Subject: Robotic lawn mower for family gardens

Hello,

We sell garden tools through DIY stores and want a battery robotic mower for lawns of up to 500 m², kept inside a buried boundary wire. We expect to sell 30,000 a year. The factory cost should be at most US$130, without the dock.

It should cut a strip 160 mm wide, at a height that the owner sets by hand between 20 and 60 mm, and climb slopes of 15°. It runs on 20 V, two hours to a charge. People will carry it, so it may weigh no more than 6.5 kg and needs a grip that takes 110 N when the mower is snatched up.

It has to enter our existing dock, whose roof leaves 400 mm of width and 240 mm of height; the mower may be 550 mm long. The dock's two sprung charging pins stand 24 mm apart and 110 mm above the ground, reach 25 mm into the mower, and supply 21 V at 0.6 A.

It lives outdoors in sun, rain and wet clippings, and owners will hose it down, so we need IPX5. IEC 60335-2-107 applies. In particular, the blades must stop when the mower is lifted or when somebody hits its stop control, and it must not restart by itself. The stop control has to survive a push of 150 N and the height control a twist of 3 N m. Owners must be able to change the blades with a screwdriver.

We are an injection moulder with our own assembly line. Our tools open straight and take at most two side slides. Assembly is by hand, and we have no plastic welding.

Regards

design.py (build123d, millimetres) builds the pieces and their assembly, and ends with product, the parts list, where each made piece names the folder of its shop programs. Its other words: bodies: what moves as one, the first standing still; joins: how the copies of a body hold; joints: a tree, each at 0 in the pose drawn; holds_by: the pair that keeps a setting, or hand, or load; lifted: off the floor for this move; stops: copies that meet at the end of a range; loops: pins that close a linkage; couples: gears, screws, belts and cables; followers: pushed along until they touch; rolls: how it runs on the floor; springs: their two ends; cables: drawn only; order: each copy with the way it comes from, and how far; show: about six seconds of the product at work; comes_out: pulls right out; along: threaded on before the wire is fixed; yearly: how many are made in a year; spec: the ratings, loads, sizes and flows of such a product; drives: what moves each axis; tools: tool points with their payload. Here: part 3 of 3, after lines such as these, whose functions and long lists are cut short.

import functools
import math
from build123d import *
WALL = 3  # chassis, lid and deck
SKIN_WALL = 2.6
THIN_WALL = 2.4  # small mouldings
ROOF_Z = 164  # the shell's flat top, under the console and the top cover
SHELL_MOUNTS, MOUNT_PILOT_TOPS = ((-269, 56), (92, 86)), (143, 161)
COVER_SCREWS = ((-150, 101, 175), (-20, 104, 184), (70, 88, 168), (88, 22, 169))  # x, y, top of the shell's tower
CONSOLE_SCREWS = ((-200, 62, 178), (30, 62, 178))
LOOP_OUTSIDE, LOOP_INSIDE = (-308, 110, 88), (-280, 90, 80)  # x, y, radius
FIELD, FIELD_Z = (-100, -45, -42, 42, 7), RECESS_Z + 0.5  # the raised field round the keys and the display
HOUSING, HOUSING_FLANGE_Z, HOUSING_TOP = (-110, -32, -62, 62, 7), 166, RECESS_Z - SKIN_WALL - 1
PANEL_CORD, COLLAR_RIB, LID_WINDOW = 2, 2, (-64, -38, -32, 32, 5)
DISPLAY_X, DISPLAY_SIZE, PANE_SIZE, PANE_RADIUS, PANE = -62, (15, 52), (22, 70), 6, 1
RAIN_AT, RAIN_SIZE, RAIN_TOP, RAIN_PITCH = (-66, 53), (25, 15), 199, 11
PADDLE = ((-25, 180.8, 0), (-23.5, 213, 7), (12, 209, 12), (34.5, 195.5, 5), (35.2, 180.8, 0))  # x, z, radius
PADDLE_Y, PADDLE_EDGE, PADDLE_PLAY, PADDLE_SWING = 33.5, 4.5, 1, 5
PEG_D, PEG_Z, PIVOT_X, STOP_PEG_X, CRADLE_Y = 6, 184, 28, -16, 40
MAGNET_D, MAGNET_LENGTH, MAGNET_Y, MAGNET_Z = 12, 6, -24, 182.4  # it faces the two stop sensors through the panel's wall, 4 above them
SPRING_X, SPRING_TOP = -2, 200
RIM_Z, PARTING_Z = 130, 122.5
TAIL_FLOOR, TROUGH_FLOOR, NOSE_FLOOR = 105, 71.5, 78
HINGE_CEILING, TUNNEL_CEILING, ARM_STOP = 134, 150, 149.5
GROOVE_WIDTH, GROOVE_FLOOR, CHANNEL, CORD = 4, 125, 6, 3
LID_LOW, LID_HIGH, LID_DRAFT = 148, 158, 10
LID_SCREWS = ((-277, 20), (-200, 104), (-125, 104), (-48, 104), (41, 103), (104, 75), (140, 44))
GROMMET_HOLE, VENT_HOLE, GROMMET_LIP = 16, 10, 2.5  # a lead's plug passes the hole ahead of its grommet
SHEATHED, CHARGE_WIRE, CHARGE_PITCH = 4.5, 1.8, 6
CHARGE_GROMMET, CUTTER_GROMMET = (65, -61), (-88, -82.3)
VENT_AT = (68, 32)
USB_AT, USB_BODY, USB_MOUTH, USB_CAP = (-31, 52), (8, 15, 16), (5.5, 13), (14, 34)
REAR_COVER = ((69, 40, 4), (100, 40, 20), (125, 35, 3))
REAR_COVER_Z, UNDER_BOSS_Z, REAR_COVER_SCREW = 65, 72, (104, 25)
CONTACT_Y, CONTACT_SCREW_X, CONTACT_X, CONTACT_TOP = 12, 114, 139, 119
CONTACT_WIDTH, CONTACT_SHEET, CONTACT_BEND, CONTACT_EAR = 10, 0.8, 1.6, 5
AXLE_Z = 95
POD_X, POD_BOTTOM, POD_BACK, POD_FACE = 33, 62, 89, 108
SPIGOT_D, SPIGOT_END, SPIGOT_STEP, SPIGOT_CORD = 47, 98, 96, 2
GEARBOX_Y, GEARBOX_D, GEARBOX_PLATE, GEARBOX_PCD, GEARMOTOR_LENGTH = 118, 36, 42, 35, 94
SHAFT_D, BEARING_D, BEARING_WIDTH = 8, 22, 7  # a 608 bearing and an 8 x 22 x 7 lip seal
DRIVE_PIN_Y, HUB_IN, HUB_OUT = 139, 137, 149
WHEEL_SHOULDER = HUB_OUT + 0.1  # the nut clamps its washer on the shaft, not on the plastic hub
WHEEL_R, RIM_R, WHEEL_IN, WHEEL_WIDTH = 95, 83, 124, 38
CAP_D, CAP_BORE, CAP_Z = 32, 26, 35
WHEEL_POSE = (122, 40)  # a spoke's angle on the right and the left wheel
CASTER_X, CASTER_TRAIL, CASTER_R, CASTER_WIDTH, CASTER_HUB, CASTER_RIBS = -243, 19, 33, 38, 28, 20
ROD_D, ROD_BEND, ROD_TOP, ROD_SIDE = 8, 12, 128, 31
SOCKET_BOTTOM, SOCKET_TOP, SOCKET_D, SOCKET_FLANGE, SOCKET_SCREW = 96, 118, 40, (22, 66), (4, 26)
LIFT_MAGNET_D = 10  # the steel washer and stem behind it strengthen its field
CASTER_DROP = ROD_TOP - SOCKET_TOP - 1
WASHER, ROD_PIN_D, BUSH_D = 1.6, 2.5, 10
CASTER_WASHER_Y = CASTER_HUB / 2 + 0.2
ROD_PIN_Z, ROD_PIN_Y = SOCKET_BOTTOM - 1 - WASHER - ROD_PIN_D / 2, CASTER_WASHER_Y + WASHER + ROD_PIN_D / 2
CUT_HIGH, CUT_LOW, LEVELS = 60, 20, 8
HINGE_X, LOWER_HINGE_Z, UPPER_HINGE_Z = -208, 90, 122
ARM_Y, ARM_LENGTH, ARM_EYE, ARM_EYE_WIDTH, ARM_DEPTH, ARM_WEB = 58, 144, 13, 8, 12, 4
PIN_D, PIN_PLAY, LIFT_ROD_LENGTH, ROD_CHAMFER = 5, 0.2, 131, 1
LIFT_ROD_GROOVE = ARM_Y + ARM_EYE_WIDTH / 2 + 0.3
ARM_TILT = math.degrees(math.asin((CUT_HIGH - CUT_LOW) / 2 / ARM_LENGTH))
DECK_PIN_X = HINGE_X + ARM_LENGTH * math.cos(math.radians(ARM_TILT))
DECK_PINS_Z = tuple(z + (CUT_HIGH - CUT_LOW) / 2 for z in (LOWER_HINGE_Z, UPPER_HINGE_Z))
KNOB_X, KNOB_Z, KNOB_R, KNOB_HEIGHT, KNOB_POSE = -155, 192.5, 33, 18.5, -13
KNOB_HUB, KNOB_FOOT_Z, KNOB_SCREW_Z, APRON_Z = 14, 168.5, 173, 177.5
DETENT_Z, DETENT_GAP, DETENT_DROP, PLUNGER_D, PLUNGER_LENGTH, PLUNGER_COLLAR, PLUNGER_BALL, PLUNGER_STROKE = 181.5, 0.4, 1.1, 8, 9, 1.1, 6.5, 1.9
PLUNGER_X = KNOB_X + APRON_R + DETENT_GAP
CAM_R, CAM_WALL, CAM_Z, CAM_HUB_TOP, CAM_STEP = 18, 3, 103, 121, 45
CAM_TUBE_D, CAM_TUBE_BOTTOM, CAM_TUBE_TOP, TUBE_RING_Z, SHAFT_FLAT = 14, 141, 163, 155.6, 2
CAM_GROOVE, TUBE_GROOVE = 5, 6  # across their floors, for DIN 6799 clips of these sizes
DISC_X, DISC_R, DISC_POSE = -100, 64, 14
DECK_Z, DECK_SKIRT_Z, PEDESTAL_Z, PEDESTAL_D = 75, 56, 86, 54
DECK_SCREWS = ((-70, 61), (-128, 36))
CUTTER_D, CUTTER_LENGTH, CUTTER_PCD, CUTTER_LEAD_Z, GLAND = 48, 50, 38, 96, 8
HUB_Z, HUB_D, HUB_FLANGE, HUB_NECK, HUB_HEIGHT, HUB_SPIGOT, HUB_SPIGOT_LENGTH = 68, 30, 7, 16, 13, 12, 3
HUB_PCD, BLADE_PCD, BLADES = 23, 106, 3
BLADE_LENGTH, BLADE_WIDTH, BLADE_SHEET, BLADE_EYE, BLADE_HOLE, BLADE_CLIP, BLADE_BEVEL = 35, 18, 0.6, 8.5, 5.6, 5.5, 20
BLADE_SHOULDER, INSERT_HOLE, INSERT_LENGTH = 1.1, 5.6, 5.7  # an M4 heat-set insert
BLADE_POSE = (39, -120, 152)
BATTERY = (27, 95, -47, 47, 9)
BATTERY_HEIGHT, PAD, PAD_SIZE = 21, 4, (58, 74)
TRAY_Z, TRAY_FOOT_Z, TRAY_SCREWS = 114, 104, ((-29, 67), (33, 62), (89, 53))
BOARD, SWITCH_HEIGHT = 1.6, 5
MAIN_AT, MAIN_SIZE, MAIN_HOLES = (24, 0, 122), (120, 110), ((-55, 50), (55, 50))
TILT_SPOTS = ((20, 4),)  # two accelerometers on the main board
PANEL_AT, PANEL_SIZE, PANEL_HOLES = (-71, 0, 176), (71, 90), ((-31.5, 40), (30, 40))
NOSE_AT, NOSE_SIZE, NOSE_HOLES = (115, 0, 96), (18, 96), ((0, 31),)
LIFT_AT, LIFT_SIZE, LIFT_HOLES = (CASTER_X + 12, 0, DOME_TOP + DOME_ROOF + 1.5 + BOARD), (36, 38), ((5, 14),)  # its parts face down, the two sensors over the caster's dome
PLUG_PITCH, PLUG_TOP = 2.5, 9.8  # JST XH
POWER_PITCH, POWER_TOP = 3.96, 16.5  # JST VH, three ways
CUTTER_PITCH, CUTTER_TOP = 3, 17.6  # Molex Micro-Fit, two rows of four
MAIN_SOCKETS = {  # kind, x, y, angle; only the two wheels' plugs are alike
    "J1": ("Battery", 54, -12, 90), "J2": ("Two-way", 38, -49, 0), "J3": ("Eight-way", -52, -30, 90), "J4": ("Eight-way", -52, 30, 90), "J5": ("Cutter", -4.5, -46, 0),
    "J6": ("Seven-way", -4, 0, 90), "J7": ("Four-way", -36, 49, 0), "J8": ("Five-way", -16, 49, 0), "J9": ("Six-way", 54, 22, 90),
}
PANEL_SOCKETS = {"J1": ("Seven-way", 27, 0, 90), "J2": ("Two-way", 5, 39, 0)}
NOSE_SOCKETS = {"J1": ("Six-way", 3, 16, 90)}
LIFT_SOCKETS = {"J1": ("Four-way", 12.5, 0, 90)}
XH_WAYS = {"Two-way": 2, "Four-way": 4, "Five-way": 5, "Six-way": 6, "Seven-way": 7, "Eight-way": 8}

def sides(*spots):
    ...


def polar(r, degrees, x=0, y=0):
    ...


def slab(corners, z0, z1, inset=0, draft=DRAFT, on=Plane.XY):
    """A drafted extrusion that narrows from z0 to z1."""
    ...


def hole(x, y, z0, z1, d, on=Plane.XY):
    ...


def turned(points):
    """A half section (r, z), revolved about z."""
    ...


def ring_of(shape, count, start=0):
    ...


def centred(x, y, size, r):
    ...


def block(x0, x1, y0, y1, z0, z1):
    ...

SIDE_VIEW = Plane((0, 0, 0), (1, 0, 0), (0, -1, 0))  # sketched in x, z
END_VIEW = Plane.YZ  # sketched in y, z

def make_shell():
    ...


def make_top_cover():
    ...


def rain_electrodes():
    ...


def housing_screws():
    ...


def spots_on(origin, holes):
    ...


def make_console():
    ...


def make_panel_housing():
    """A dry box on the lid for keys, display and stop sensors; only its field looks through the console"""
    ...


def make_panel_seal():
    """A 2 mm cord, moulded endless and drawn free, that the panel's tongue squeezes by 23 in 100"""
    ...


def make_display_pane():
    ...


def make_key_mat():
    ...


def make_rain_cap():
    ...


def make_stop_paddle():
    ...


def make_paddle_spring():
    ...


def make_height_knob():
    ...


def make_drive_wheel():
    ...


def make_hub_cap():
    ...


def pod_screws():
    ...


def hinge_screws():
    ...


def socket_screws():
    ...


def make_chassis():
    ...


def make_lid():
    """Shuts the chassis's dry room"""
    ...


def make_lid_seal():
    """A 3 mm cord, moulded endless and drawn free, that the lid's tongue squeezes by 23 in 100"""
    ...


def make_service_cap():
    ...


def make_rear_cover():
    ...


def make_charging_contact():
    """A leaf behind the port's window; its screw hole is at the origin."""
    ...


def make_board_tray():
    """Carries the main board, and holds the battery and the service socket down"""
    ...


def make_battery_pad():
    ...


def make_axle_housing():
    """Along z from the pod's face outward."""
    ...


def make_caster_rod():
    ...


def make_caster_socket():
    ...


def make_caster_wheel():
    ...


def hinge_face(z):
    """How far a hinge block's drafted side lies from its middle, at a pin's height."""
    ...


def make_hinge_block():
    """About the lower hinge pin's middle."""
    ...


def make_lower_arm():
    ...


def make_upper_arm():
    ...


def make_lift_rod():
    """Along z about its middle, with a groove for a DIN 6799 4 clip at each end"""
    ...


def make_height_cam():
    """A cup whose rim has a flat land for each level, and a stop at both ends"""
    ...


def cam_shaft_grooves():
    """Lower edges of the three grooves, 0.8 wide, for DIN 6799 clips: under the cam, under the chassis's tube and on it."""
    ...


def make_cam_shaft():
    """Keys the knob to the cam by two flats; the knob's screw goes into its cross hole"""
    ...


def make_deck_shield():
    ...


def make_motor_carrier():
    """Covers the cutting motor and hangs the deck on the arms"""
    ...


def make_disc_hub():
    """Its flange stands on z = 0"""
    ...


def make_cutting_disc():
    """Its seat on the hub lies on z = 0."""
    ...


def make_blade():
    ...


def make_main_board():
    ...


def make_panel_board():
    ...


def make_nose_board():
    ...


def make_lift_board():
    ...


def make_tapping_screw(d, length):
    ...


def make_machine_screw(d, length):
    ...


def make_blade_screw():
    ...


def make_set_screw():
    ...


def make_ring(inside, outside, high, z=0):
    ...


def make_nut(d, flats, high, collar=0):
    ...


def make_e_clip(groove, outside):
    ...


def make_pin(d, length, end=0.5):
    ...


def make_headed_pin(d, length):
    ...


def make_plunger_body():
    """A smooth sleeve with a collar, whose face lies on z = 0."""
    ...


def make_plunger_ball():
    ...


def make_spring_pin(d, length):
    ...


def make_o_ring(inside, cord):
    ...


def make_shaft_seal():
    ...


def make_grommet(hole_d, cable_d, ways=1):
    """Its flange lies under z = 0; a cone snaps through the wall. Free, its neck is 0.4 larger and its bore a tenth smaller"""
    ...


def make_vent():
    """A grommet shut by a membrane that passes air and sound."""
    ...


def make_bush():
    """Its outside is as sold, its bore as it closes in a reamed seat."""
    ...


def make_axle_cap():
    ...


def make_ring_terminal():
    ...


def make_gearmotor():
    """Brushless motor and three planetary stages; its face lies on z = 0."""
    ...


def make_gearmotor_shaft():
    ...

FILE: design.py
def make_cutting_motor():
    r = CUTTER_D / 2
    with BuildPart() as motor:
        add(turned([(5.03, -2), (8, -2), (8, 0), (r, 0), (r, 16), (r - 0.8, 16), (r - 0.8, 40), (r, 40), (r, CUTTER_LENGTH - 3), (r - 3, CUTTER_LENGTH), (0, CUTTER_LENGTH), (0, 44), (5.03, 44)]))
        add(hole(0, CUTTER_LEAD_Z - PEDESTAL_Z, r - 1, r + GLAND, 8, SIDE_VIEW))
        add(ring_of(hole(CUTTER_PCD / 2, 0, 0, 7, 3), 4, 45), mode=Mode.SUBTRACT)
    return motor.part


def make_cutting_shaft():
    collar, tip = HUB_Z + HUB_HEIGHT - PEDESTAL_Z, HUB_Z - HUB_SPIGOT_LENGTH - PEDESTAL_Z
    with BuildPart() as shaft:
        add(turned([(0, tip), (3.5, tip), (4, tip + 0.5), (4, collar), (5, collar), (5, 43.9), (0, 43.9)]))
        add(block(-5, -3.3, -4, 4, tip + 3.5, tip + 9.5), mode=Mode.SUBTRACT)
    return shaft.part


def make_battery():
    """Five 18650 cells side by side in a sleeve, with their protection board."""
    with BuildPart() as pack:
        add(slab(centred(0, BATTERY_HEIGHT / 2, (2 * BATTERY[3], BATTERY_HEIGHT), BATTERY[4]), BATTERY[0], BATTERY[1], 0, 0, END_VIEW))
        fillet(pack.edges().filter_by(Axis.X, reverse=True), 1)
    return pack.part


def make_usb_socket():
    with BuildPart() as socket:
        add(slab(centred(0, 0, USB_BODY[:2], 0), 0, USB_BODY[2], 0, 0))
        add(block(-2.6, 2.6, -6.3, 6.3, 0, 9) - block(-2, -0.2, -5.5, 5.5, 1, 9), mode=Mode.SUBTRACT)
    return socket.part


def make_tilt_sensor():
    with BuildPart() as sensor:
        add(block(-1.5, 1.5, -1.5, 1.5, 0, 1))
    return sensor.part


def make_socket(ways):
    half = (ways - 1) * PLUG_PITCH / 2
    with BuildPart() as socket:
        add(block(-half - 2.45, half + 2.45, -3.4, 2.35, 0, 7))
        add([block(-half - 1.6, half + 1.6, -2.55, 1.55, 2, 8), block(-half - 0.4, -half + 0.8, 0, 3, 3, 8)], mode=Mode.SUBTRACT)
    return socket.part


def power_posts(size, top):
    return [slab(centred(k * POWER_PITCH, 0, (size, size), 0), 3, top, 0, 0) for k in (-1, 0, 1)]


def make_battery_socket():
    with BuildPart() as socket:
        add([block(-5.9, 5.9, -4.8, 2, 0, 3.2), block(-4.7, 4.7, 2, 3.7, 0, 3.2), block(-4.7, 4.7, 2.7, 3.7, 3.2, 9.4), *power_posts(1.14, 10.9)])
    return socket.part


def make_battery_plug():
    with BuildPart() as plug:
        add([block(-5.9, 5.9, -4.8, 2.6, 3.2, POWER_TOP), block(-2.5, 2.5, 2.6, 5, 10, 11.5), block(-2.5, 2.5, 3.8, 5, 6, POWER_TOP - 1)])
        add(power_posts(1.1, 12), mode=Mode.SUBTRACT)
    return plug.part

def make_cutter_socket():
    half = 1.5 * CUTTER_PITCH + 1.8
    with BuildPart() as socket:
        add([block(-half, half, -3.7, 3.7, 0, 9.9), block(-half - 1.8, half + 1.8, -3.7, -1.2, 0, 1.4), block(-0.7, 0.7, -5.1, -3.7, 6.5, 8.5)])
        add(block(0.6 - half, half - 0.6, -2.9, 2.9, 3, 11), mode=Mode.SUBTRACT)
    return socket.part


def make_cutter_plug():
    half = 1.5 * CUTTER_PITCH + 1.9
    with BuildPart() as plug:
        add([block(0.68 - half, half - 0.68, -2.92, 2.92, 3.6, 9.9), block(-half, half, -4.1, 4.1, 9.9, CUTTER_TOP), block(-1.7, 1.7, -6.6, -5.3, 5, CUTTER_TOP - 1), block(-1.7, 1.7, -5.3, -4, 11, 12.5)])
    return plug.part


def make_plug(ways):
    half = (ways - 1) * PLUG_PITCH / 2
    with BuildPart() as plug:
        add([block(-half - 1.62, half + 1.62, -2.57, 1.57, 2, PLUG_TOP), block(-half - 2.4, half + 2.4, -2.57, 1.57, PLUG_TOP - 1, PLUG_TOP), block(-half - 0.3, -half + 0.7, 0, 2.2, 3.2, 8)])
    return plug.part


# ---- Places

FLIP = Rot(180, 0, 0)
SIDES = (-1, 1)


def facing(side, x, y, z):
    """On the right (-1) or left (1) side, y from the middle, with its z pointing outward."""
    return Location((x, side * y, z), (-90 * side, 0, 0))


def on_axle(side, y):
    return facing(side, 0, y, AXLE_Z)


def on_wheel(side, y):
    return on_axle(side, y) * Rot(0, 0, WHEEL_POSE[side > 0])


def on_disc(z, k=0, r=0):
    return Location((DISC_X, 0, z), (0, 0, DISC_POSE + 360 * k / BLADES)) * Pos(r, 0, 0)


def on_knob(z):
    return Location((KNOB_X, 0, z), (0, 0, KNOB_POSE))


def from_above(spots, z):
    return [Pos(x, y, z) for x, y in spots]


def from_below(spots, z):
    return [Pos(x, y, z) * FLIP for x, y in spots]


def connectors(kind=None):
    """The places of the boards' sockets of one kind, by board and reference."""
    top = Pos(0, 0, BOARD)
    boards = {"main": (Pos(MAIN_AT), MAIN_SOCKETS, top), "nose": (Pos(NOSE_AT), NOSE_SOCKETS, top), "lift": (Pos(LIFT_AT) * FLIP, LIFT_SOCKETS, top), "panel": (Pos(PANEL_AT), PANEL_SOCKETS, FLIP)}
    return {(board, ref): origin * Location((x, y, 0), (0, 0, angle)) * face for board, (origin, sockets, face) in boards.items() for ref, (name, x, y, angle) in sockets.items() if kind in (name, None)}


TERMINAL = 0.75
BEARING_Y = GEARBOX_Y + WALL
CASTER_AXLE_X = CASTER_X - CASTER_TRAIL
BATTERY_Z, BATTERY_X = NOSE_FLOOR + WALL, (BATTERY[0] + BATTERY[1]) / 2
CONTACT_Z, HOUSING_UNDER = UNDER_BOSS_Z - CONTACT_SHEET, HOUSING_TOP - THIN_WALL
CONTACT_SCREWS = sides((CONTACT_SCREW_X, CONTACT_Y))
BALL_OUT = DETENT_GAP + DETENT_DROP  # in a flute

if __name__ == "__main__":
    long_screw, short_screw, board_screw = make_tapping_screw(3.5, 13), make_tapping_screw(3.5, 9.5), make_tapping_screw(2.9, 9.5)
    motor_screw, terminal, contact = make_machine_screw(3, 8), make_ring_terminal(), make_charging_contact()
    housing, gearmotor, gearmotor_shaft, wheel, hub_cap = make_axle_housing(), make_gearmotor(), make_gearmotor_shaft(), make_drive_wheel(), make_hub_cap()
    hinge_block, lift_rod, blade, bush, rod_washer = make_hinge_block(), make_lift_rod(), make_blade(), make_bush(), make_ring(8.4, 16, WASHER)
    assembly = Compound(children=[
        Location() * make_chassis(),  # Chassis-1
        Location() * make_lid(),  # Lid-1
        Pos(0, 0, GROOVE_FLOOR + CORD / 2 - 0.35) * make_lid_seal(),  # Lid seal-1
        *[place * long_screw for place in from_above(sides(*LID_SCREWS), RIM_Z + WALL)],  # Lid screw
        Pos(*CUTTER_GROMMET, TAIL_FLOOR) * make_grommet(GROMMET_HOLE, SHEATHED),  # Grommet-1
        Pos(*CHARGE_GROMMET, NOSE_FLOOR) * make_grommet(GROMMET_HOLE, CHARGE_WIRE, 2),  # Twin grommet-1
        Pos(*VENT_AT, LID_HIGH) * FLIP * make_vent(),  # Vent-1
        Pos(*USB_AT, TROUGH_FLOOR + WALL) * make_usb_socket(),  # Service socket-1
        Pos(*USB_AT, TROUGH_FLOOR + 1) * make_service_cap(),  # Service cap-1
        *[place * contact for place in from_above(CONTACT_SCREWS, CONTACT_Z)],  # Charging contact
        *[place * Rot(0, 0, 180) * terminal for place in from_below(CONTACT_SCREWS, CONTACT_Z)],  # Contact terminal
        *[place * board_screw for place in from_below(CONTACT_SCREWS, CONTACT_Z - TERMINAL)],  # Contact screw
        Location() * make_rear_cover(),  # Rear cover-1
        *[place * long_screw for place in from_below(sides(REAR_COVER_SCREW), UNDER_BOSS_Z - THIN_WALL)],  # Rear cover screw
        Location() * make_shell(),  # Shell-1
        *[place * make_tapping_screw(4.2, 16) for place in from_below(sides(*SHELL_MOUNTS), PARTING_Z)],  # Shell screw
        Location() * make_top_cover(),  # Top cover-1
        *[Pos(x, y, z - SKIN_WALL) * FLIP * long_screw for x, y, z in sides(*COVER_SCREWS)],  # Cover screw
        Location() * make_console(),  # Console-1
        *[Pos(x, y, z - SKIN_WALL) * FLIP * long_screw for x, y, z in sides(*CONSOLE_SCREWS)],  # Console screw
        Location() * make_panel_housing(),  # Panel housing-1
        Pos(0, 0, LID_HIGH + 0.385 * PANEL_CORD) * make_panel_seal(),  # Panel seal-1
        *[place * short_screw for place in from_above(housing_screws(), HOUSING_FLANGE_Z + THIN_WALL)],  # Panel screw
        Location((PLUNGER_X, 0, DETENT_Z), (0, -90, 0)) * make_plunger_body(),  # Plunger body-1
        Pos(PLUNGER_X - BALL_OUT + PLUNGER_BALL / 2, 0, DETENT_Z) * make_plunger_ball(),  # Plunger ball-1
        Pos(DISPLAY_X, 0, FIELD_Z - PANE) * make_display_pane(),  # Display pane-1
        Location() * make_key_mat(),  # Key mat-1
        Pos(*RAIN_AT, HOUSING_TOP) * make_rain_cap(),  # Rain cap-1
        *[place * make_machine_screw(3, 20) for place in from_above(rain_electrodes(), RAIN_TOP)],  # Rain electrode
        *[place * Rot(0, 0, angle) * terminal for place, angle in zip(from_below(rain_electrodes(), HOUSING_UNDER), (180, 0))],  # Rain terminal
        *[place * make_nut(3, 5.5, 2.4, 1.6) for place in from_below(rain_electrodes(), HOUSING_UNDER - TERMINAL)],  # Electrode nut
        Location() * make_stop_paddle(),  # Stop paddle-1
        Location((PADDLE[0][0] - 0.15, MAGNET_Y, MAGNET_Z), (0, -90, 0)) * make_pin(MAGNET_D, MAGNET_LENGTH, 0.15),  # Stop magnet-1
        Pos(SPRING_X, 0, ROOF_Z) * make_paddle_spring(),  # Paddle spring-1
        *[on_axle(s, POD_FACE) * housing for s in SIDES],  # Axle housing
        *[on_axle(s, POD_FACE + 0.385 * SPIGOT_CORD) * make_o_ring(SPIGOT_D, SPIGOT_CORD) for s in SIDES],  # Housing O-ring
        *[on_axle(s, POD_FACE + WALL) * Pos(x, y) * long_screw for s in SIDES for x, y in pod_screws()],  # Housing screw
        *[on_axle(s, GEARBOX_Y) * gearmotor for s in SIDES],  # Gearmotor
        *[on_wheel(s, GEARBOX_Y) * gearmotor_shaft for s in SIDES],  # Gearmotor shaft
        *[on_axle(s, BEARING_Y) * Pos(polar(GEARBOX_PCD / 2, 45 + 90 * k)) * motor_screw for s in SIDES for k in range(4)],  # Gearmotor screw
        *[on_axle(s, BEARING_Y) * make_ring(12.5, BEARING_D, BEARING_WIDTH) for s in SIDES],  # Bearing outer ring
        *[on_axle(s, BEARING_Y) * make_ring(SHAFT_D, 12.5, BEARING_WIDTH) for s in SIDES],  # Bearing inner ring
        *[on_axle(s, BEARING_Y + BEARING_WIDTH) * make_shaft_seal() for s in SIDES],  # Shaft seal
        *[on_wheel(s, DRIVE_PIN_Y) * Location((12, 0, 0), (0, 90, 0)) * make_spring_pin(3, 24) for s in SIDES],  # Drive pin
        *[on_wheel(s, WHEEL_IN) * wheel for s in SIDES],  # Drive wheel
        *[on_wheel(s, WHEEL_SHOULDER) * make_ring(6.4, 12, WASHER) for s in SIDES],  # Wheel washer
        *[on_wheel(s, WHEEL_SHOULDER + WASHER) * make_nut(6, 10, 5.2, 1.8) for s in SIDES],  # Wheel nut
        *[on_wheel(s, WHEEL_IN + CAP_Z) * hub_cap for s in SIDES],  # Hub cap
        Pos(CASTER_X, 0, 0) * make_caster_socket(),  # Caster socket-1
        *[place * long_screw for place in from_below(socket_screws(), TAIL_FLOOR - WALL)],  # Socket screw
        Pos(CASTER_X, 0, SOCKET_BOTTOM) * FLIP * bush,  # Caster bush-1
        Pos(CASTER_X, 0, SOCKET_TOP) * bush,  # Caster bush-2
        Pos(CASTER_X, 0, 0) * make_caster_rod(),  # Caster rod-1
        Location((CASTER_X + 8, 0, ROD_PIN_Z), (0, 90, 0)) * make_spring_pin(ROD_PIN_D, 16),  # Thrust pin-1
        Pos(CASTER_AXLE_X, ROD_PIN_Y, CASTER_R + 8) * make_spring_pin(ROD_PIN_D, 16),  # Thrust pin-2
        Pos(CASTER_X, 0, SOCKET_BOTTOM - 1 - WASHER) * rod_washer,  # Thrust washer-1
        Pos(CASTER_X, 0, ROD_TOP) * make_ring(4.3, 12, 1),  # Stem washer-1
        Pos(CASTER_X, 0, ROD_TOP + 1) * make_ring(4, LIFT_MAGNET_D, 3),  # Lift magnet-1
        Pos(CASTER_X, 0, ROD_TOP + 4) * make_machine_screw(4, 10),  # Stem screw-1
        facing(1, CASTER_AXLE_X, 0, CASTER_R) * make_caster_wheel(),  # Caster wheel-1
        *[facing(s, CASTER_AXLE_X, CASTER_WASHER_Y, CASTER_R) * rod_washer for s in SIDES],  # Caster washer
        facing(-1, CASTER_AXLE_X, CASTER_WASHER_Y + WASHER, CASTER_R) * make_axle_cap(),  # Axle cap-1
        *[Pos(HINGE_X, s * ARM_Y, LOWER_HINGE_Z) * hinge_block for s in SIDES],  # Hinge block
        *[place * short_screw for place in from_below(hinge_screws(), HINGE_CEILING - THIN_WALL)],  # Hinge screw
        *[facing(s, HINGE_X, ARM_Y + hinge_face(z) + 0.04, z) * make_headed_pin(PIN_D, 35) for s in SIDES for z in (LOWER_HINGE_Z, UPPER_HINGE_Z)],  # Hinge pin
        Location((HINGE_X, 0, LOWER_HINGE_Z), (0, -ARM_TILT, 0)) * make_lower_arm(),  # Lower arm-1
        Location((HINGE_X, 0, UPPER_HINGE_Z), (0, -ARM_TILT, 0)) * make_upper_arm(),  # Upper arm-1
        *[facing(1, DECK_PIN_X, 0, z) * lift_rod for z in DECK_PINS_Z],  # Lift rod
        *[facing(s, DECK_PIN_X, LIFT_ROD_GROOVE + 0.05, z) * make_e_clip(4, 9) for z in DECK_PINS_Z for s in SIDES],  # Rod clip
        on_knob(KNOB_Z) * make_height_knob(),  # Height knob-1
        on_knob(KNOB_SCREW_Z) * Location((1 - KNOB_HUB / 2, 0, 0), (0, -90, 0)) * make_machine_screw(3, 6),  # Knob screw-1
        on_knob(0) * make_cam_shaft(),  # Cam shaft-1
        Pos(KNOB_X, 0, CAM_Z) * make_height_cam(),  # Height cam-1
        *[on_knob(z + 0.1) * make_e_clip(TUBE_GROOVE, 12) for z in cam_shaft_grooves()[1:]],  # Cam clip
        on_knob(cam_shaft_grooves()[0] + 0.1) * make_e_clip(CAM_GROOVE, 11),  # Lower cam clip-1
        Pos(KNOB_X, 0, TUBE_RING_Z + CORD / 2) * make_o_ring(CAM_TUBE_D - 1, CORD),  # Tube O-ring-1
        Location() * make_motor_carrier(),  # Motor carrier-1
        Location() * make_deck_shield(),  # Deck shield-1
        *[place * long_screw for place in from_below(sides(*DECK_SCREWS), DECK_Z)],  # Deck screw
        Pos(DISC_X, 0, PEDESTAL_Z) * make_cutting_motor(),  # Cutting motor-1
        on_disc(PEDESTAL_Z) * make_cutting_shaft(),  # Cutting shaft-1
        *[place * motor_screw for place in from_below([polar(CUTTER_PCD / 2, 45 + 90 * k, DISC_X) for k in range(4)], PEDESTAL_Z - WALL)],  # Cutter screw
        on_disc(HUB_Z) * make_disc_hub(),  # Disc hub-1
        on_disc(HUB_Z + HUB_FLANGE / 2, 0, -13.3) * Rot(0, -90, 0) * make_set_screw(),  # Set screw-1
        on_disc(HUB_Z) * make_cutting_disc(),  # Cutting disc-1
        *[on_disc(HUB_Z - WALL, k, HUB_PCD / 2) * FLIP * motor_screw for k in range(BLADES)],  # Disc screw
        *[on_disc(CUT_HIGH + BLADE_SHOULDER, k, BLADE_PCD / 2) * FLIP * make_ring(4, INSERT_HOLE, INSERT_LENGTH, -INSERT_LENGTH) for k in range(BLADES)],  # Blade insert
        *[on_disc(CUT_HIGH, k, BLADE_PCD / 2) * FLIP * make_blade_screw() for k in range(BLADES)],  # Blade screw
        *[on_disc(CUT_HIGH, k, BLADE_PCD / 2) * Rot(0, 0, angle) * blade for k, angle in enumerate(BLADE_POSE)],  # Blade
        Pos(0, 0, BATTERY_Z) * make_battery(),  # Battery-1
        Pos(BATTERY_X, 0, BATTERY_Z + BATTERY_HEIGHT) * make_battery_pad(),  # Battery pad-1
        Location() * make_board_tray(),  # Board tray-1
        *[place * long_screw for place in from_above(sides(*TRAY_SCREWS), TRAY_FOOT_Z + THIN_WALL)],  # Tray screw
        Pos(MAIN_AT) * make_main_board(),  # Main board-1
        *[place * make_tilt_sensor() for place in from_above(spots_on(MAIN_AT, TILT_SPOTS), MAIN_AT[2] + BOARD)],  # Tilt sensor
        *[place * board_screw for place in from_above(spots_on(MAIN_AT, MAIN_HOLES), MAIN_AT[2] + BOARD)],  # Main board screw
        Pos(NOSE_AT) * make_nose_board(),  # Nose board-1
        *[place * board_screw for place in from_above(spots_on(NOSE_AT, NOSE_HOLES), NOSE_AT[2] + BOARD)],  # Nose board screw
        Pos(LIFT_AT) * FLIP * make_lift_board(),  # Lift board-1
        *[place * board_screw for place in from_above(spots_on(LIFT_AT, LIFT_HOLES), LIFT_AT[2])],  # Lift board screw
        Pos(PANEL_AT) * make_panel_board(),  # Panel board-1
        *[place * board_screw for place in from_below(spots_on(PANEL_AT, PANEL_HOLES), PANEL_AT[2])],  # Panel board screw
        *[place * make_socket(2) for place in connectors("Two-way").values()],  # Two-way socket
        *[place * make_plug(2) for place in connectors("Two-way").values()],  # Two-way plug
        *[place * make_socket(4) for place in connectors("Four-way").values()],  # Four-way socket
        *[place * make_plug(4) for place in connectors("Four-way").values()],  # Four-way plug
        *[place * make_socket(5) for place in connectors("Five-way").values()],  # Five-way socket
        *[place * make_plug(5) for place in connectors("Five-way").values()],  # Five-way plug
        *[place * make_socket(6) for place in connectors("Six-way").values()],  # Six-way socket
        *[place * make_plug(6) for place in connectors("Six-way").values()],  # Six-way plug
        *[place * make_socket(7) for place in connectors("Seven-way").values()],  # Seven-way socket
        *[place * make_plug(7) for place in connectors("Seven-way").values()],  # Seven-way plug
        *[place * make_socket(8) for place in connectors("Eight-way").values()],  # Eight-way socket
        *[place * make_plug(8) for place in connectors("Eight-way").values()],  # Eight-way plug
        connectors()["main", "J1"] * make_battery_socket(),  # Battery socket-1
        connectors()["main", "J1"] * make_battery_plug(),  # Battery plug-1
        connectors()["main", "J5"] * make_cutter_socket(),  # Cutter socket-1
        connectors()["main", "J5"] * make_cutter_plug(),  # Cutter plug-1
    ])


# ---- The product

UP, DOWN, LEFT, RIGHT, FORE, AFT = [0, 0, 1], [0, 0, -1], [0, 1, 0], [0, -1, 0], [1, 0, 0], [-1, 0, 0]
BLACK, GREY, RED = "#26272a plastic", "#9a9c9e plastic", "#dc1c1e plastic"
LIFT_RANGE = [ARM_TILT - math.degrees(math.asin((ARM_STOP - ARM_EYE / 2 - UPPER_HINGE_Z) / ARM_LENGTH)), 2 * ARM_TILT]  # over a bump the deck rides up 1 past the highest setting
BOARDS = ("main", "nose", "lift", "panel")


def made(name, material, finish, **more):
    return {name: {"folder": name.lower().replace(" ", "_"), "material": material, "finish": finish, **more}}


def bought(what, *names, **more):
    return {name: {"bought": what, **more} for name in names}


def patch_screw(what, d, length, grams, *names):
    """A stainless screw with a locking patch on its thread."""
    thread = {"male": True, "d": d, "pitch": {3: 0.5, 4: 0.7}[d], "from": [0, 0, 0], "to": [0, 0, -length]}
    return bought(f"{what} M{d} x {length}, stainless, with a locking patch", *names, material="stainless steel", finish="stainless steel", grams=grams, threads=[thread])


def tapped(pcd, depth):
    spots = [polar(pcd / 2, 45 + 90 * k) for k in range(4)]
    return [{"male": False, "d": 3, "pitch": 0.5, "from": [x, y, 0], "to": [x, y, depth]} for x, y in spots]


def copies(name, last, first=1):
    return [f"{name}-{k}" for k in range(first, last + 1)]


def put(what, way=None, travel=30, **more):
    return {"put": [what] if isinstance(what, str) else what, **({"from": way, "travel": travel} if way else {}), **more}


def heading(degrees):
    return [*polar(1, degrees), 0]


def connector_copies(board):
    """The sockets of one board, each with its plug."""
    return [(f"{name} socket-{k + 1}", f"{name} plug-{k + 1}") for name in (*XH_WAYS, "Battery", "Cutter") for k, key in enumerate(connectors(name)) if key[0] == board]


def plug_end(board, ref, leaving=False, offset=0, top=PLUG_TOP):
    way = (1 if leaving else -1) * (-1 if board in ("lift", "panel") else 1)
    return ["frame", list((connectors()[board, ref] * Pos(offset, -0.5, top)).position), [0, 0, way]]


def cable(d, finish, *through):
    return {"d": d, "finish": finish, "through": [list(p) if isinstance(p[0], str) else ["frame", list(p[0]), list(p[1])] for p in through]}


def charge_lead(side, finish):
    x, y = CHARGE_GROMMET[0] + side * CHARGE_PITCH / 2, CHARGE_GROMMET[1]
    notch = (REAR_COVER[0][0] + 12 + 1.5 * side, -REAR_COVER[0][1], NOSE_FLOOR - 4)
    start = (CONTACT_SCREW_X - 9, side * CONTACT_Y, CONTACT_Z - 1.7)
    over_rib = [((CONTACT_SCREW_X - 24, 0, UNDER_BOSS_Z + 4), RIGHT)] * (side > 0)
    through = [(start, AFT), *over_rib, (notch, RIGHT), ((x + 7, y + 5, NOSE_FLOOR - 10), [-1, -0.8, 0]), ((x, y, NOSE_FLOOR - 3.5), UP), ((x, y, 134), UP), ((x - 1.5 - side, y + 6, 141), [-0.25, 1, 0])]
    return cable(CHARGE_WIRE, finish, *through, plug_end("main", "J2", offset=side * PLUG_PITCH / 2))


def battery_lead(k, finish):
    y = MAIN_SOCKETS["J1"][2] + k * POWER_PITCH
    return cable(1.9, finish, ((BATTERY[1], y, 95), FORE), ((102, y, 106), UP), ((98, y, 137), [-0.5, 0, 1]), ((85, y, 148), AFT), plug_end("main", "J1", offset=k * POWER_PITCH, top=POWER_TOP))


def motor_lead(side, ref):
    back = side * (GEARBOX_Y - GEARMOTOR_LENGTH)
    return cable(4, "black rubber", ((-8, back, AXLE_Z), [0, -side, 0]), ((-24, side * 9, 98), AFT), ((-44, side * 11, 124), UP), ((-37, side * 21, 149), [0.6, side, 0]), plug_end("main", ref))


def rain_lead(k, x, y):
    side = 2 * k - 1
    through = [((x + 9 * side, y, HOUSING_UNDER - 1.7), [side, 0, 0]), ((x + 14 * side, y, 176), DOWN), ((x + 2 * side, y - 7, LID_HIGH + 3), [-side, -1, 0])]
    return cable(1.2, "black plastic", *through, plug_end("panel", "J2", offset=side * PLUG_PITCH / 2))


def drive_steps(n, side):
    out, spoke = [0, side, 0], list((on_wheel(side, 0) * Pos(1, 0, 0)).position - on_wheel(side, 0).position)
    group = [put(f"Axle housing-{n}"), put([f"Bearing outer ring-{n}", f"Bearing inner ring-{n}"], out)]
    # a hollow anvil backs the inner ring as the shaft goes in; the seal follows over a sleeve that covers thread and cross hole
    group += [put([f"Gearmotor-{n}", f"Gearmotor shaft-{n}"], [0, -side, 0], 70), put(copies("Gearmotor screw", 4 * n, 4 * n - 3), out)]
    group += [put(f"Shaft seal-{n}", out, 40), put(f"Drive pin-{n}", spoke), put(f"Housing O-ring-{n}", [0, -side, 0], 100)]
    return [{"group": f"drive {n}", "steps": group}, put(f"@drive {n}", out, 110), put(copies("Housing screw", 4 * n, 4 * n - 3), out)]


def wheel_steps(n, side):
    return [put(f"{name}-{n}", [0, side, 0], 60) for name in ("Drive wheel", "Wheel washer", "Wheel nut", "Hub cap")]


def board_steps(board, screws):
    sockets, plugs = zip(*connector_copies(board))
    face, way = DOWN if board in ("lift", "panel") else UP, DOWN if board == "panel" else UP
    soldered, plugged = [put(f"{board.title()} board-1"), put([*sockets, *copies("Tilt sensor", 2 * (board == "main"))], face)], [put(list(plugs), face)]
    fitted = [put(f"@{board} board", way, 60), put(copies(f"{board.title()} board screw", screws), way)]
    return [{"group": f"{board} board", "steps": soldered + plugged * (face != way)}, *fitted, *plugged * (face == way)]


GEARMOTOR = "brushless planetary gear motor 36 mm, 20 V 15 W, 139:1, 32 rpm, 2 N m, with Hall sensors"
CUTTING_MOTOR = "brushless motor 48 mm, 20 V 50 W, 2800 rpm, IP65, with ball bearings, Hall sensors and a cable gland"
PLUNGER = "ball plunger 8 x 9, smooth with collar, to press in, stainless, spring 6 to 13 N"

product = {
    "name": "Robotic lawn mower",
    "yearly": 30000,
    "pieces": {
        **made("Shell", "PP", BLACK),
        **made("Top cover", "ASA", GREY),
        **made("Console", "ASA", BLACK),
        **made("Panel housing", "ASA", BLACK),
        **made("Panel seal", "silicone", "white rubber"),
        **made("Display pane", "PC", "#15161a clear"),
        **made("Key mat", "rubber CR", "#303134 rubber"),
        **made("Rain cap", "ASA", BLACK),
        **made("Stop paddle", "ASA", RED),
        **made("Paddle spring", "stainless steel 304", "stainless steel"),
        **made("Height knob", "ASA", GREY),
        **made("Drive wheel", "PP", BLACK),
        **made("Hub cap", "ASA", GREY),
        **made("Chassis", "PP-GF30", BLACK),
        **made("Lid", "PP-GF30", BLACK),
        **made("Lid seal", "silicone", "white rubber"),
        **made("Service cap", "TPE", "black rubber"),
        **made("Rear cover", "PP", BLACK),
        **made("Charging contact", "phosphor bronze", "nickel"),
        **made("Board tray", "ABS V0", BLACK),
        **made("Battery pad", "foam", "dark grey foam"),
        **made("Axle housing", "PA6-GF30", BLACK),
        **made("Caster rod", "mild steel S235", "zinc steel"),
        **made("Caster socket", "PA6-GF30", BLACK),
        **made("Caster wheel", "PP", BLACK),
        **made("Hinge block", "PA6-GF30", BLACK),
        **made("Lower arm", "PA6-GF30", BLACK),
        **made("Upper arm", "PA6-GF30", BLACK),
        **made("Lift rod", "stainless steel 303", "stainless steel"),
        **made("Height cam", "acetal (POM)", "white plastic"),
        **made("Cam shaft", "stainless steel 303", "stainless steel"),
        **made("Deck shield", "PP-GF30", BLACK),
        **made("Motor carrier", "PA6-GF30", BLACK),
        **made("Disc hub", "aluminium 6061-T6", "aluminium"),
        **made("Cutting disc", "PA6-GF30", BLACK),
        **made("Blade", "stainless steel 420", "stainless steel"),
        **made("Main board", "FR4", "green"),
        **made("Nose board", "FR4", "green"),
        **made("Lift board", "FR4", "green"),
        **made("Panel board", "FR4", "green"),
        **bought(GEARMOTOR, "Gearmotor", material="steel", finish="zinc steel", grams=430, threads=tapped(GEARBOX_PCD, -6)),
        **bought(GEARMOTOR, "Gearmotor shaft", material="stainless steel 420", finish="stainless steel", grams=20, threads=[{"male": True, "d": 6, "pitch": 1, "from": [0, 0, WHEEL_SHOULDER - GEARBOX_Y], "to": [0, 0, WHEEL_SHOULDER - GEARBOX_Y + 9]}]),
        **bought(CUTTING_MOTOR, "Cutting motor", material="steel", finish="zinc steel", grams=340, threads=tapped(CUTTER_PCD, 7)),
        **bought(CUTTING_MOTOR, "Cutting shaft", material="stainless steel 420", finish="stainless steel", grams=40),
        **bought("lithium-ion battery pack 20 V 2 Ah, five 18650 cells, with protection board and thermistor", "Battery", material="cells in a PVC sleeve", finish="blue plastic", grams=300),
        **bought("USB-A socket, sealed, with lead", "Service socket", material="PBT", finish="black plastic", grams=4),
        **bought("three-axis accelerometer 3 x 3 x 1, with an alarm output", "Tilt sensor", material="plastic", finish="black plastic", grams=0.02),
        **bought("TAPPING 3.5x13", "Lid screw", "Rear cover screw", "Cover screw", "Console screw", "Housing screw", "Socket screw", "Deck screw", "Tray screw"),
        **bought("TAPPING 3.5x9.5", "Hinge screw", "Panel screw"),
        **bought("TAPPING 4.2x16", "Shell screw"),
        **bought("TAPPING 2.9x9.5", "Contact screw", "Main board screw", "Nose board screw", "Lift board screw", "Panel board screw"),
        **patch_screw("self-sealing pan head screw, O-ring under the head,", 3, 8, 0.7, "Gearmotor screw"),
        **patch_screw("pan head screw ISO 7045", 3, 8, 0.7, "Cutter screw", "Disc screw"),
        **patch_screw("pan head screw ISO 7045", 3, 6, 0.6, "Knob screw"),
        **patch_screw("self-sealing pan head screw, O-ring under the head,", 3, 20, 1.3, "Rain electrode"),
        **patch_screw("pan head screw ISO 7045", 4, 10, 1.7, "Stem screw"),
        **patch_screw("set screw ISO 4026", 4, 10, 0.6, "Set screw"),
        **bought("mower blade screw M4 x 7, with a shoulder 5.3 x 1.1 and a locking patch", "Blade screw", material="stainless steel", finish="stainless steel", grams=1.6, threads=[{"male": True, "d": 4, "pitch": 0.7, "from": [0, 0, -BLADE_SHOULDER], "to": [0, 0, -7]}]),
        **bought("heat-set insert M4 x 5.7, knurl 6.3, for a 5.6 hole, brass", "Blade insert", material="brass", finish="brass", grams=0.7, threads=[{"male": False, "d": 4, "pitch": 0.7, "from": [0, 0, 0], "to": [0, 0, -INSERT_LENGTH]}]),
        **bought("ISO10511 M3", "Electrode nut", finish="stainless steel"),
        **bought("ISO7040 M6", "Wheel nut"),
        **bought("ISO7089 M6", "Wheel washer"),
        **bought("ISO7089 M8", "Thrust washer", "Caster washer"),
        **bought("large or penny washer ISO7093 M4, 12 x 1, zinc steel", "Stem washer", material="steel", finish="zinc steel", grams=0.8),
        **bought("DIN6799 4", "Rod clip", finish="stainless steel"),
        **bought(f"DIN6799 {TUBE_GROOVE}", "Cam clip", finish="stainless steel"),
        **bought(f"DIN6799 {CAM_GROOVE}", "Lower cam clip", finish="stainless steel"),
        **bought("headed pin 5 x 35, straight knurl under the head, stainless", "Hinge pin", material="stainless steel", finish="stainless steel", grams=5.9),
        **bought(PLUNGER, "Plunger body", material="stainless steel", finish="stainless steel", grams=1.4),
        **bought(PLUNGER, "Plunger ball", material="stainless steel", finish="stainless steel", grams=1.1),
        **bought("slotted spring pin ISO 8752 3 x 24, heavy duty, 6.32 kN, zinc flake", "Drive pin", material="spring steel", finish="zinc steel", grams=0.8, flexible=True),
        **bought("slotted spring pin ISO 8752 2.5 x 16, heavy duty, 4.38 kN, zinc flake", "Thrust pin", material="spring steel", finish="zinc steel", grams=0.4, flexible=True),
        **bought("BEARING 608", "Bearing outer ring", "Bearing inner ring"),
        **bought("rotary shaft seal 8 x 22 x 7, type A, nbr", "Shaft seal", material="rubber NBR", finish="black rubber", grams=5.1),
        **bought("flanged plain bush 8 x 10 x 7.5, flange 15, plastic", "Caster bush", material="plastic", finish="dark grey plastic", grams=0.45),
        **bought("push-on axle cap 8 mm, domed, with a toothed spring washer", "Axle cap", material="spring steel", finish="chrome", grams=1.5, flexible=True),
        **bought("ORING 47x2", "Housing O-ring"),
        **bought("ORING 13x3", "Tube O-ring"),
        **bought("push-in sealing grommet for a 16 mm hole in a 3 mm wall, for a 4.5 mm cable", "Grommet", material="rubber EPDM", finish="black rubber", grams=1.9),
        **bought("push-in sealing grommet for a 16 mm hole in a 3 mm wall, for two 1.8 mm wires", "Twin grommet", material="rubber EPDM", finish="black rubber", grams=2),
        **bought("push-in breather and sound vent with an ePTFE membrane, for a 10 mm hole in a 3 mm wall, IP67", "Vent", material="rubber EPDM", finish="black rubber", grams=0.8),
        **bought("MAGNET 12x6", "Stop magnet"),  # neodymium, its south face toward the panel
        **bought(f"ring magnet {LIFT_MAGNET_D} x 4 x 3, magnetised along, south face marked, neodymium N35", "Lift magnet", material="neodymium", finish="nickel", grams=1.48),
        **bought("crimp ring terminal M3, bare, 0.5-1.5 mm2", "Contact terminal", "Rain terminal", material="copper, tinned", finish="tin", grams=0.42),
        **{f"{name} socket": {"bought": f"JST XH header, {ways} ways, 3 A a pin", "material": "PA66", "finish": "white plastic", "grams": 0.12 * ways} for name, ways in XH_WAYS.items()},
        **{f"{name} plug": {"bought": f"JST XH keyed plug, {ways} ways, 3 A a pin", "material": "PA66", "finish": "white plastic", "grams": 0.1 * ways} for name, ways in XH_WAYS.items()},
        **bought("JST VH header, 3 ways, 10 A a pin", "Battery socket", material="PA66", finish="white plastic", grams=0.9),
        **bought("JST VH keyed plug with latch, 3 ways, 10 A a pin", "Battery plug", material="PA66", finish="white plastic", grams=1.2),
        **bought("Molex Micro-Fit header, 2 x 4 ways, 5 A a pin", "Cutter socket", material="LCP", finish="black plastic", grams=1.3),
        **bought("Molex Micro-Fit keyed plug with latch, 2 x 4 ways, 5 A a pin", "Cutter plug", material="PA66", finish="black plastic", grams=1.1),
    },

    "bodies": {
        "frame": ["Chassis-1"],
        **{body: [f"{name}-{n}" for name in ("Drive wheel", "Gearmotor shaft", "Bearing inner ring", "Drive pin", "Wheel washer", "Wheel nut", "Hub cap")] for n, body in ((1, "right wheel"), (2, "left wheel"))},
        "caster": ["Caster rod-1", *copies("Thrust pin", 2), "Thrust washer-1", "Stem washer-1", "Lift magnet-1", "Stem screw-1", *copies("Caster washer", 2), "Axle cap-1"],
        "caster wheel": ["Caster wheel-1"],
        "knob": ["Height knob-1", "Knob screw-1", "Cam shaft-1", "Height cam-1", *copies("Cam clip", 2), "Lower cam clip-1"],
        "detent ball": ["Plunger ball-1"],
        "upper arm": ["Upper arm-1"],
        "lower arm": ["Lower arm-1"],
        "deck": ["Motor carrier-1", "Deck shield-1", "Cutting motor-1", *copies("Deck screw", 4), *copies("Cutter screw", 4), *copies("Lift rod", 2), *copies("Rod clip", 4)],
        "disc": ["Cutting disc-1", "Cutting shaft-1", "Disc hub-1", "Set screw-1", *(copy for name in ("Disc screw", "Blade insert", "Blade screw") for copy in copies(name, BLADES))],
        **{f"blade {k + 1}": [f"Blade-{k + 1}"] for k in range(BLADES)},
        "paddle": ["Stop paddle-1", "Stop magnet-1"],
        "service cap": ["Service cap-1"],
    },
    "joins": [
        # The bearing's inner ring is only a push fit on its shaft
        *([f"{a}-{n}", f"{b}-{n}", "press"] for n in (1, 2) for a, b in (("Bearing outer ring", "Axle housing"), ("Shaft seal", "Axle housing"), ("Bearing inner ring", "Gearmotor shaft"), ("Drive pin", "Gearmotor shaft"))),
        *([f"Hub cap-{n}", f"Drive wheel-{n}", "snap"] for n in (1, 2)),
        *([bush, "Caster socket-1", "press"] for bush in copies("Caster bush", 2)),
        # The knurls that hold the hinge pins stand 0.1 proud of the size drawn
        *([f"Hinge pin-{k + 1}", f"Hinge block-{k // 2 + 1}", "press"] for k in range(4)),
        ["Plunger body-1", "Panel housing-1", "press"],
        *([f"Rod clip-{k + 1}", f"Lift rod-{k // 2 + 1}", "snap"] for k in range(4)),
        *([clip, "Cam shaft-1", "snap"] for clip in (*copies("Cam clip", 2), "Lower cam clip-1")),
        *([insert, "Cutting disc-1", "press"] for insert in copies("Blade insert", BLADES)),  # melted in; the knurl stands 0.35 proud of the size drawn
        *([socket, f"{board.title()} board-1", "solder"] for board in BOARDS for socket, _ in connector_copies(board)),
        *([sensor, "Main board-1", "solder"] for sensor in copies("Tilt sensor", 2)),
        # Plugs are held by their contacts' springs and a lock or latch, and come out by hand
        *([plug, socket, "press"] for board in BOARDS for socket, plug in connector_copies(board)),
        *([grommet, wall, "snap"] for grommet, wall in (("Twin grommet-1", "Chassis-1"), ("Grommet-1", "Chassis-1"), ("Vent-1", "Lid-1"))),
        ["Battery pad-1", "Battery-1", "glue"],
        *([pin, "Caster rod-1", "press"] for pin in copies("Thrust pin", 2)),
        ["Axle cap-1", "Caster rod-1", "press"],
        ["Stop magnet-1", "Stop paddle-1", "glue"],
        *([piece, "Panel housing-1", "glue"] for piece in ("Display pane-1", "Key mat-1", "Rain cap-1")),  # all round, which keeps rain out
    ],
    "joints": [
        {"name": "left drive", "type": "hinge", "on": "frame", "moves": "left wheel", "at": [0, HUB_IN, AXLE_Z], "axis": LEFT},
        {"name": "right drive", "type": "hinge", "on": "frame", "moves": "right wheel", "at": [0, -HUB_IN, AXLE_Z], "axis": LEFT},
        {"name": "swivel", "type": "turn-slide", "on": "frame", "moves": "caster", "at": [CASTER_X, 0, TAIL_FLOOR], "axis": DOWN, "range": [0, CASTER_DROP], "lifted": True},  # it turns on the ground, and drops only when lifted
        {"name": "caster roll", "type": "hinge", "on": "caster", "moves": "caster wheel", "at": [CASTER_AXLE_X, 0, CASTER_R], "axis": LEFT},
        {"name": "height", "type": "hinge", "on": "frame", "moves": "knob", "at": [KNOB_X, 0, CAM_TUBE_TOP], "axis": DOWN, "range": [0, (LEVELS - 1) * CAM_STEP], "holds_by": ["Plunger ball-1", "Height knob-1"]},
        {"name": "detent", "type": "slide", "on": "frame", "moves": "detent ball", "at": [PLUNGER_X, 0, DETENT_Z], "axis": FORE, "range": [BALL_OUT - PLUNGER_STROKE, BALL_OUT]},
        {"name": "lift", "type": "hinge", "on": "frame", "moves": "upper arm", "at": [HINGE_X, 0, UPPER_HINGE_Z], "axis": LEFT, "range": LIFT_RANGE},
        {"name": "deck pin", "type": "hinge", "on": "upper arm", "moves": "deck", "at": [DECK_PIN_X, 0, DECK_PINS_Z[1]], "axis": RIGHT, "range": LIFT_RANGE},
        {"name": "lower hinge", "type": "hinge", "on": "frame", "moves": "lower arm", "at": [HINGE_X, 0, LOWER_HINGE_Z], "axis": LEFT, "range": LIFT_RANGE},
        {"name": "cutter", "type": "hinge", "on": "deck", "moves": "disc", "at": [DISC_X, 0, PEDESTAL_Z], "axis": UP},
        *({"name": f"blade pivot {k + 1}", "type": "hinge", "on": "disc", "moves": f"blade {k + 1}", "at": list(on_disc(CUT_HIGH + BLADE_SHEET / 2, k, BLADE_PCD / 2).position), "axis": UP} for k in range(BLADES)),
        {"name": "stop", "type": "hinge", "on": "frame", "moves": "paddle", "at": [PIVOT_X, 0, PEG_Z], "axis": RIGHT, "range": [0, PADDLE_SWING]},
        {"name": "uncap", "type": "slide", "on": "frame", "moves": "service cap", "at": [*USB_AT, TROUGH_FLOOR], "axis": DOWN, "range": [0, 20], "comes_out": True, "holds_by": ["Service cap-1", "Chassis-1"]},
    ],
    "loops": [{"between": ["lower arm", "deck"], "at": [DECK_PIN_X, 0, DECK_PINS_Z[0]], "axis": RIGHT}],
    # No teeth mesh here: the pins of the parallelogram make the lower arm turn as the upper one does, and keep the deck level
    "couples": [
        {"follows": "lower hinge", "drive": "lift", "ratio": 1, "between": ["Lower arm-1", "Lift rod-1"]},
        {"follows": "deck pin", "drive": "lower hinge", "ratio": 1, "between": ["Lift rod-1", "Lower arm-1"]},
    ],
    "followers": [{"joint": "lift", "between": ["Upper arm-1", "Height cam-1"], "toward": 1}, {"joint": "detent", "between": ["Plunger ball-1", "Height knob-1"], "toward": -1}],
    "stops": [
        *({"joint": "height", "at": at, "between": ["Height cam-1", "Upper arm-1"]} for at in (0, (LEVELS - 1) * CAM_STEP)),
        {"joint": "lift", "at": LIFT_RANGE[0], "between": ["Upper arm-1", "Chassis-1"]},
        {"joint": "uncap", "at": 0, "between": ["Service cap-1", "Chassis-1"]},
        {"joint": "stop", "at": 0, "between": ["Stop paddle-1", "Console-1"]},
        {"joint": "stop", "at": PADDLE_SWING, "between": ["Stop paddle-1", "Shell-1"]},
        {"joint": "swivel.slide", "at": 0, "between": ["Thrust washer-1", "Caster bush-1"]},
        {"joint": "swivel.slide", "at": CASTER_DROP, "between": ["Stem washer-1", "Caster bush-2"]},
    ],
    "springs": [{"copy": "Paddle spring-1", "from": ["frame", [SPRING_X, 0, ROOF_Z]], "to": ["paddle", [SPRING_X, 0, SPRING_TOP]]}],
    "rolls": {"along": FORE, "wheels": [["right drive", "Drive wheel-1"], ["left drive", "Drive wheel-2"], ["caster roll", "Caster wheel-1"]]},
    "drives": [
        *({"joint": joint, "by": [f"Gearmotor-{n}", f"Gearmotor shaft-{n}"], "rated": 2, "peak": 4, "speed": 192} for n, joint in ((1, "right drive"), (2, "left drive"))),
        {"joint": "cutter", "by": ["Cutting motor-1", "Cutting shaft-1"], "rated": 0.15, "peak": 0.2, "speed": 16800},
    ],
    "tools": [{"on": "Cutting disc-1", "at": [DISC_X, 0, CUT_HIGH], "payload_kg": 0}],  # it cuts, and carries nothing
    # Rails. Pack: 18 V nominal, 21 V full, 6.7 A peak, on main J1 (plus, thermistor, minus), through a 7.5 A fuse.
    #   Charge: 21 V 0.6 A from the two contacts to main J2, through a 1 A fuse, a switch, a shunt and a diode. The controller shuts the switch
    #     only between 0 and 45 C in the pack, and opens it when the current has tapered off.
    #   Logic: the pack through a switch that the power key shuts and the controller holds, or the dock; switched off, nothing draws on the pack.
    #     From it 5 V 1 A by a step-down converter, and from that 3.3 V 0.5 A by a regulator.
    #   Motor rail: the pack through a switch, 6.5 A peak.
    # Stop and lift have two Hall switches each. Channel A opens the motor rail; channel B opens every bridge's high switches and brakes the cutter.
    #   Each latches until the keys restart the mower, and the controller reads all four switches, latch B and the rail.
    #   The two tilt sensors on the main board trip one channel each when the mower leans 25 degrees for half a second.
    # Right and left gearmotor (1.5 A peak each): a three-leg MOSFET bridge with gate drivers and a shunt each, by main J3 and J4 (three phases, three Hall sensors, 5 V, ground).
    # Cutting motor (held to 3.5 A): the third bridge, by main J5. A bridge brakes by shorting the windings through its low switches.
    # Keys, display, stop sensors and rain input: panel J1 to main J6; the rain electrodes go to panel J2.
    # Lift sensors: lift J1 to main J7, four cores. Service socket: main J8. Boundary coils: nose J1 to main J9, six cores.
    # The leads come with their plugs and grommets on. At each plug the sheath ends and the cores bend singly
    "cables": [
        *(battery_lead(k, finish) for k, finish in ((-1, "red plastic"), (0, "white plastic"), (1, "black plastic"))),
        *(charge_lead(side, finish) for side, finish in ((-1, "red plastic"), (1, "black plastic"))),
        *(motor_lead(side, ref) for side, ref in ((-1, "J3"), (1, "J4"))),
        cable(  # between gland and grommet it hangs free, with 40 to spare for the deck's travel
            SHEATHED, "black rubber",
            ["deck", [DISC_X, -CUTTER_D / 2 - GLAND, CUTTER_LEAD_Z], RIGHT], ["deck", [DISC_X - 4, -50, CUTTER_LEAD_Z - 2], [-0.4, -1, -0.1]], ["deck", [-124, -82, 89], [0, -1, -0.2]], ["deck", [-106, -100, 84], [1, 0.3, 0]],
            ((*CUTTER_GROMMET, TAIL_FLOOR - 2), UP), ((*CUTTER_GROMMET, TAIL_FLOOR + 6), UP), ((-60, -81, 134), [1, 0, 0.3]), ((-6, -60, 151), [1, 0.6, 0]), plug_end("main", "J5", top=CUTTER_TOP),
        ),
        cable(  # its loop, which lies free over the main board, lets the panel be plugged in beside the lid's window
            4, "grey rubber",
            plug_end("panel", "J1", True), ((-43.5, 0, 157), DOWN), ((-29, 0, 144), FORE), ((0, 22, 146), [1, 0.6, 0]), ((38, 29, 147), FORE), ((56, 11, 147), RIGHT), ((36, -4, 147), AFT), plug_end("main", "J6"),
        ),
        *(rain_lead(k, x, y) for k, (x, y) in enumerate(rain_electrodes())),
        cable(
            4, "grey rubber",
            plug_end("lift", "J1", True), ((-216, 11, 119), LEFT), ((-213, 23, 130), UP), ((-211, 35, 141), LEFT), ((-207, 66, 141), [0.2, 1, 0]), ((-190, 85, 139), [1, 0.1, -0.2]),
            ((-160, 83, 128), FORE), ((-70, 83, 128), FORE), ((-26, 66, 144), [1, -0.8, 0]), plug_end("main", "J7"),
        ),
        cable(4, "grey rubber", plug_end("nose", "J1", True), ((114, 17, 128), [-0.3, 0, 1]), ((92, 21, 146), AFT), plug_end("main", "J9")),
        cable(3, "black rubber", ((*USB_AT, TROUGH_FLOOR + WALL + USB_BODY[2]), UP), ((-40, 58, 112), UP), ((-28, 63, 130), FORE), ((-14, 63, 135), [1, 0, 0.8]), ((1, 57, 145), [1, -1, 0]), plug_end("main", "J8")),
    ],
    "order": [
        put("Chassis-1"),
        put("Service socket-1", UP, 60),
        put("Service cap-1", DOWN),
        *drive_steps(1, -1),
        *drive_steps(2, 1),
        {"group": "caster", "steps": [
            put("Caster rod-1"), put("Thrust pin-1", FORE), put("Thrust pin-2", DOWN), put("Thrust washer-1", UP, 40),
            {"group": "socket", "steps": [put("Caster socket-1"), put("Caster bush-1", DOWN), put("Caster bush-2", UP)]},
            put("@socket", UP, 40), put("Stem washer-1", UP), put("Lift magnet-1", UP), put("Stem screw-1", UP),
        ]},
        put("@caster", DOWN, 60),
        put(copies("Socket screw", 2), DOWN),
        *(put(copy, RIGHT, 50) for copy in ("Caster washer-2", "Caster wheel-1", "Caster washer-1", "Axle cap-1")),
        {"group": "shaft", "steps": [put("Cam shaft-1"), put("Cam clip-2", heading(KNOB_POSE + 180))]},
        put("@shaft", UP, 80),
        put("Cam clip-1", path=[[*polar(-12, KNOB_POSE), 0], [0, 0, -90]]),
        {"group": "lift", "steps": [
            put("Motor carrier-1"), put("Lower arm-1", AFT, 80), put("Upper arm-1", UP, 40), put(copies("Lift rod", 2), LEFT, 140), put(copies("Rod clip", 4), AFT),
            put(copies("Hinge block", 2), AFT), put(copies("Hinge pin", 2), RIGHT, 45), put(copies("Hinge pin", 4, 3), LEFT, 45),
        ]},
        put("@lift", DOWN, 100),
        put(copies("Hinge screw", 4), DOWN, 60),
        put("Height cam-1", DOWN, 60),
        put("Lower cam clip-1", path=[[*polar(-12, KNOB_POSE), 0], [0, 0, -60]]),
        {"group": "deck", "steps": [
            put("Deck shield-1"), put(["Cutting motor-1", "Cutting shaft-1"], UP), put(copies("Cutter screw", 4), DOWN),
            put("Disc hub-1", DOWN), put("Set screw-1", heading(DISC_POSE + 180)),
        ]},
        put("Grommet-1", DOWN),
        put("@deck", DOWN, 90),
        put(copies("Deck screw", 4), DOWN),
        put(copies("Charging contact", 2), DOWN, 60),
        put(copies("Contact terminal", 2), DOWN),
        put(copies("Contact screw", 2), DOWN),
        put("Twin grommet-1", DOWN),
        put("Rear cover-1", DOWN),
        put(copies("Rear cover screw", 2), DOWN),
        *board_steps("lift", 2),
        *board_steps("nose", 2),
        put("Battery-1", UP, 70),
        put("Battery pad-1", UP, 50),
        put("Board tray-1", UP, 50),
        put(copies("Tray screw", 6), UP, 40),
        *board_steps("main", 4),
        put(["Lid seal-1", "Tube O-ring-1"], UP, 70),
        put("Lid-1", UP, 90),
        put("Vent-1", UP),
        put(copies("Lid screw", 2 * len(LID_SCREWS)), UP),
        {"group": "panel", "steps": [
            put("Panel housing-1"), put(["Display pane-1", "Rain cap-1"], UP), put(copies("Rain electrode", 2), UP), put(copies("Rain terminal", 2), DOWN), put(copies("Electrode nut", 2), DOWN),
            put(["Plunger body-1", "Plunger ball-1"], AFT), put("Key mat-1", DOWN), *board_steps("panel", 4),
        ]},
        put("Panel seal-1", UP),
        put("@panel", UP, 50),
        put(copies("Panel screw", len(housing_screws())), UP),
        put("Height knob-1", UP),
        put("Knob screw-1", heading(KNOB_POSE + 180), 40),
        {"group": "paddle", "steps": [put("Stop paddle-1"), put("Stop magnet-1", AFT, 10)]},
        {"group": "shell", "steps": [
            put("Shell-1"), put("Paddle spring-1", UP, 50), put("@paddle", UP, 50), put("Console-1", UP, 60), put(copies("Console screw", 4), DOWN, 45),
            put("Top cover-1", UP, 100), put(copies("Cover screw", 8), DOWN, 45),
        ]},
        put("@shell", UP, 180),
        put(copies("Shell screw", 4), DOWN, 90),
        *wheel_steps(1, -1),
        *wheel_steps(2, 1),
        {"group": "disc", "steps": [put("Cutting disc-1"), put(copies("Blade insert", BLADES), DOWN), put(copies("Blade", BLADES), DOWN), put(copies("Blade screw", BLADES), DOWN)]},
        put("@disc", DOWN),
        put(copies("Disc screw", BLADES), DOWN),
    ],
    "show": [
        {"move": {"height": 4 * CAM_STEP}, "seconds": 1.2},
        {"move": {"cutter": 720, **{f"blade pivot {k + 1}": -angle for k, angle in enumerate(BLADE_POSE)}}, "seconds": 1},
        {"move": {"cutter": 2880, "roll": 600}, "seconds": 2.2, "steady": True},
        {"move": {"cutter": 3960, "roll": 450, "swivel.turn": 180}, "seconds": 1.1, "steady": True},
        {"move": {"stop": PADDLE_SWING}, "seconds": 0.4},
        {"move": {"stop": 0}, "seconds": 0.4},
    ],
    "spec": {
        "size": [485, None, 213], "grams": 5500, "volts": 20, "run_hours": 2,
        "watts": 18,  # the mean while it mows; the drives' peaks add up to 130
        "ip": 45,  # IPX5, with no rating for dust
        "loads": [
            {"on": "Top cover-1", "newtons": 110, "way": AFT, "at": [LOOP_INSIDE[0], 0, 179]},  # snatched up by its loop
            {"joint": "stop", "newtons": 150},
            {"joint": "height", "newton_metres": 3},
        ],
    },
}
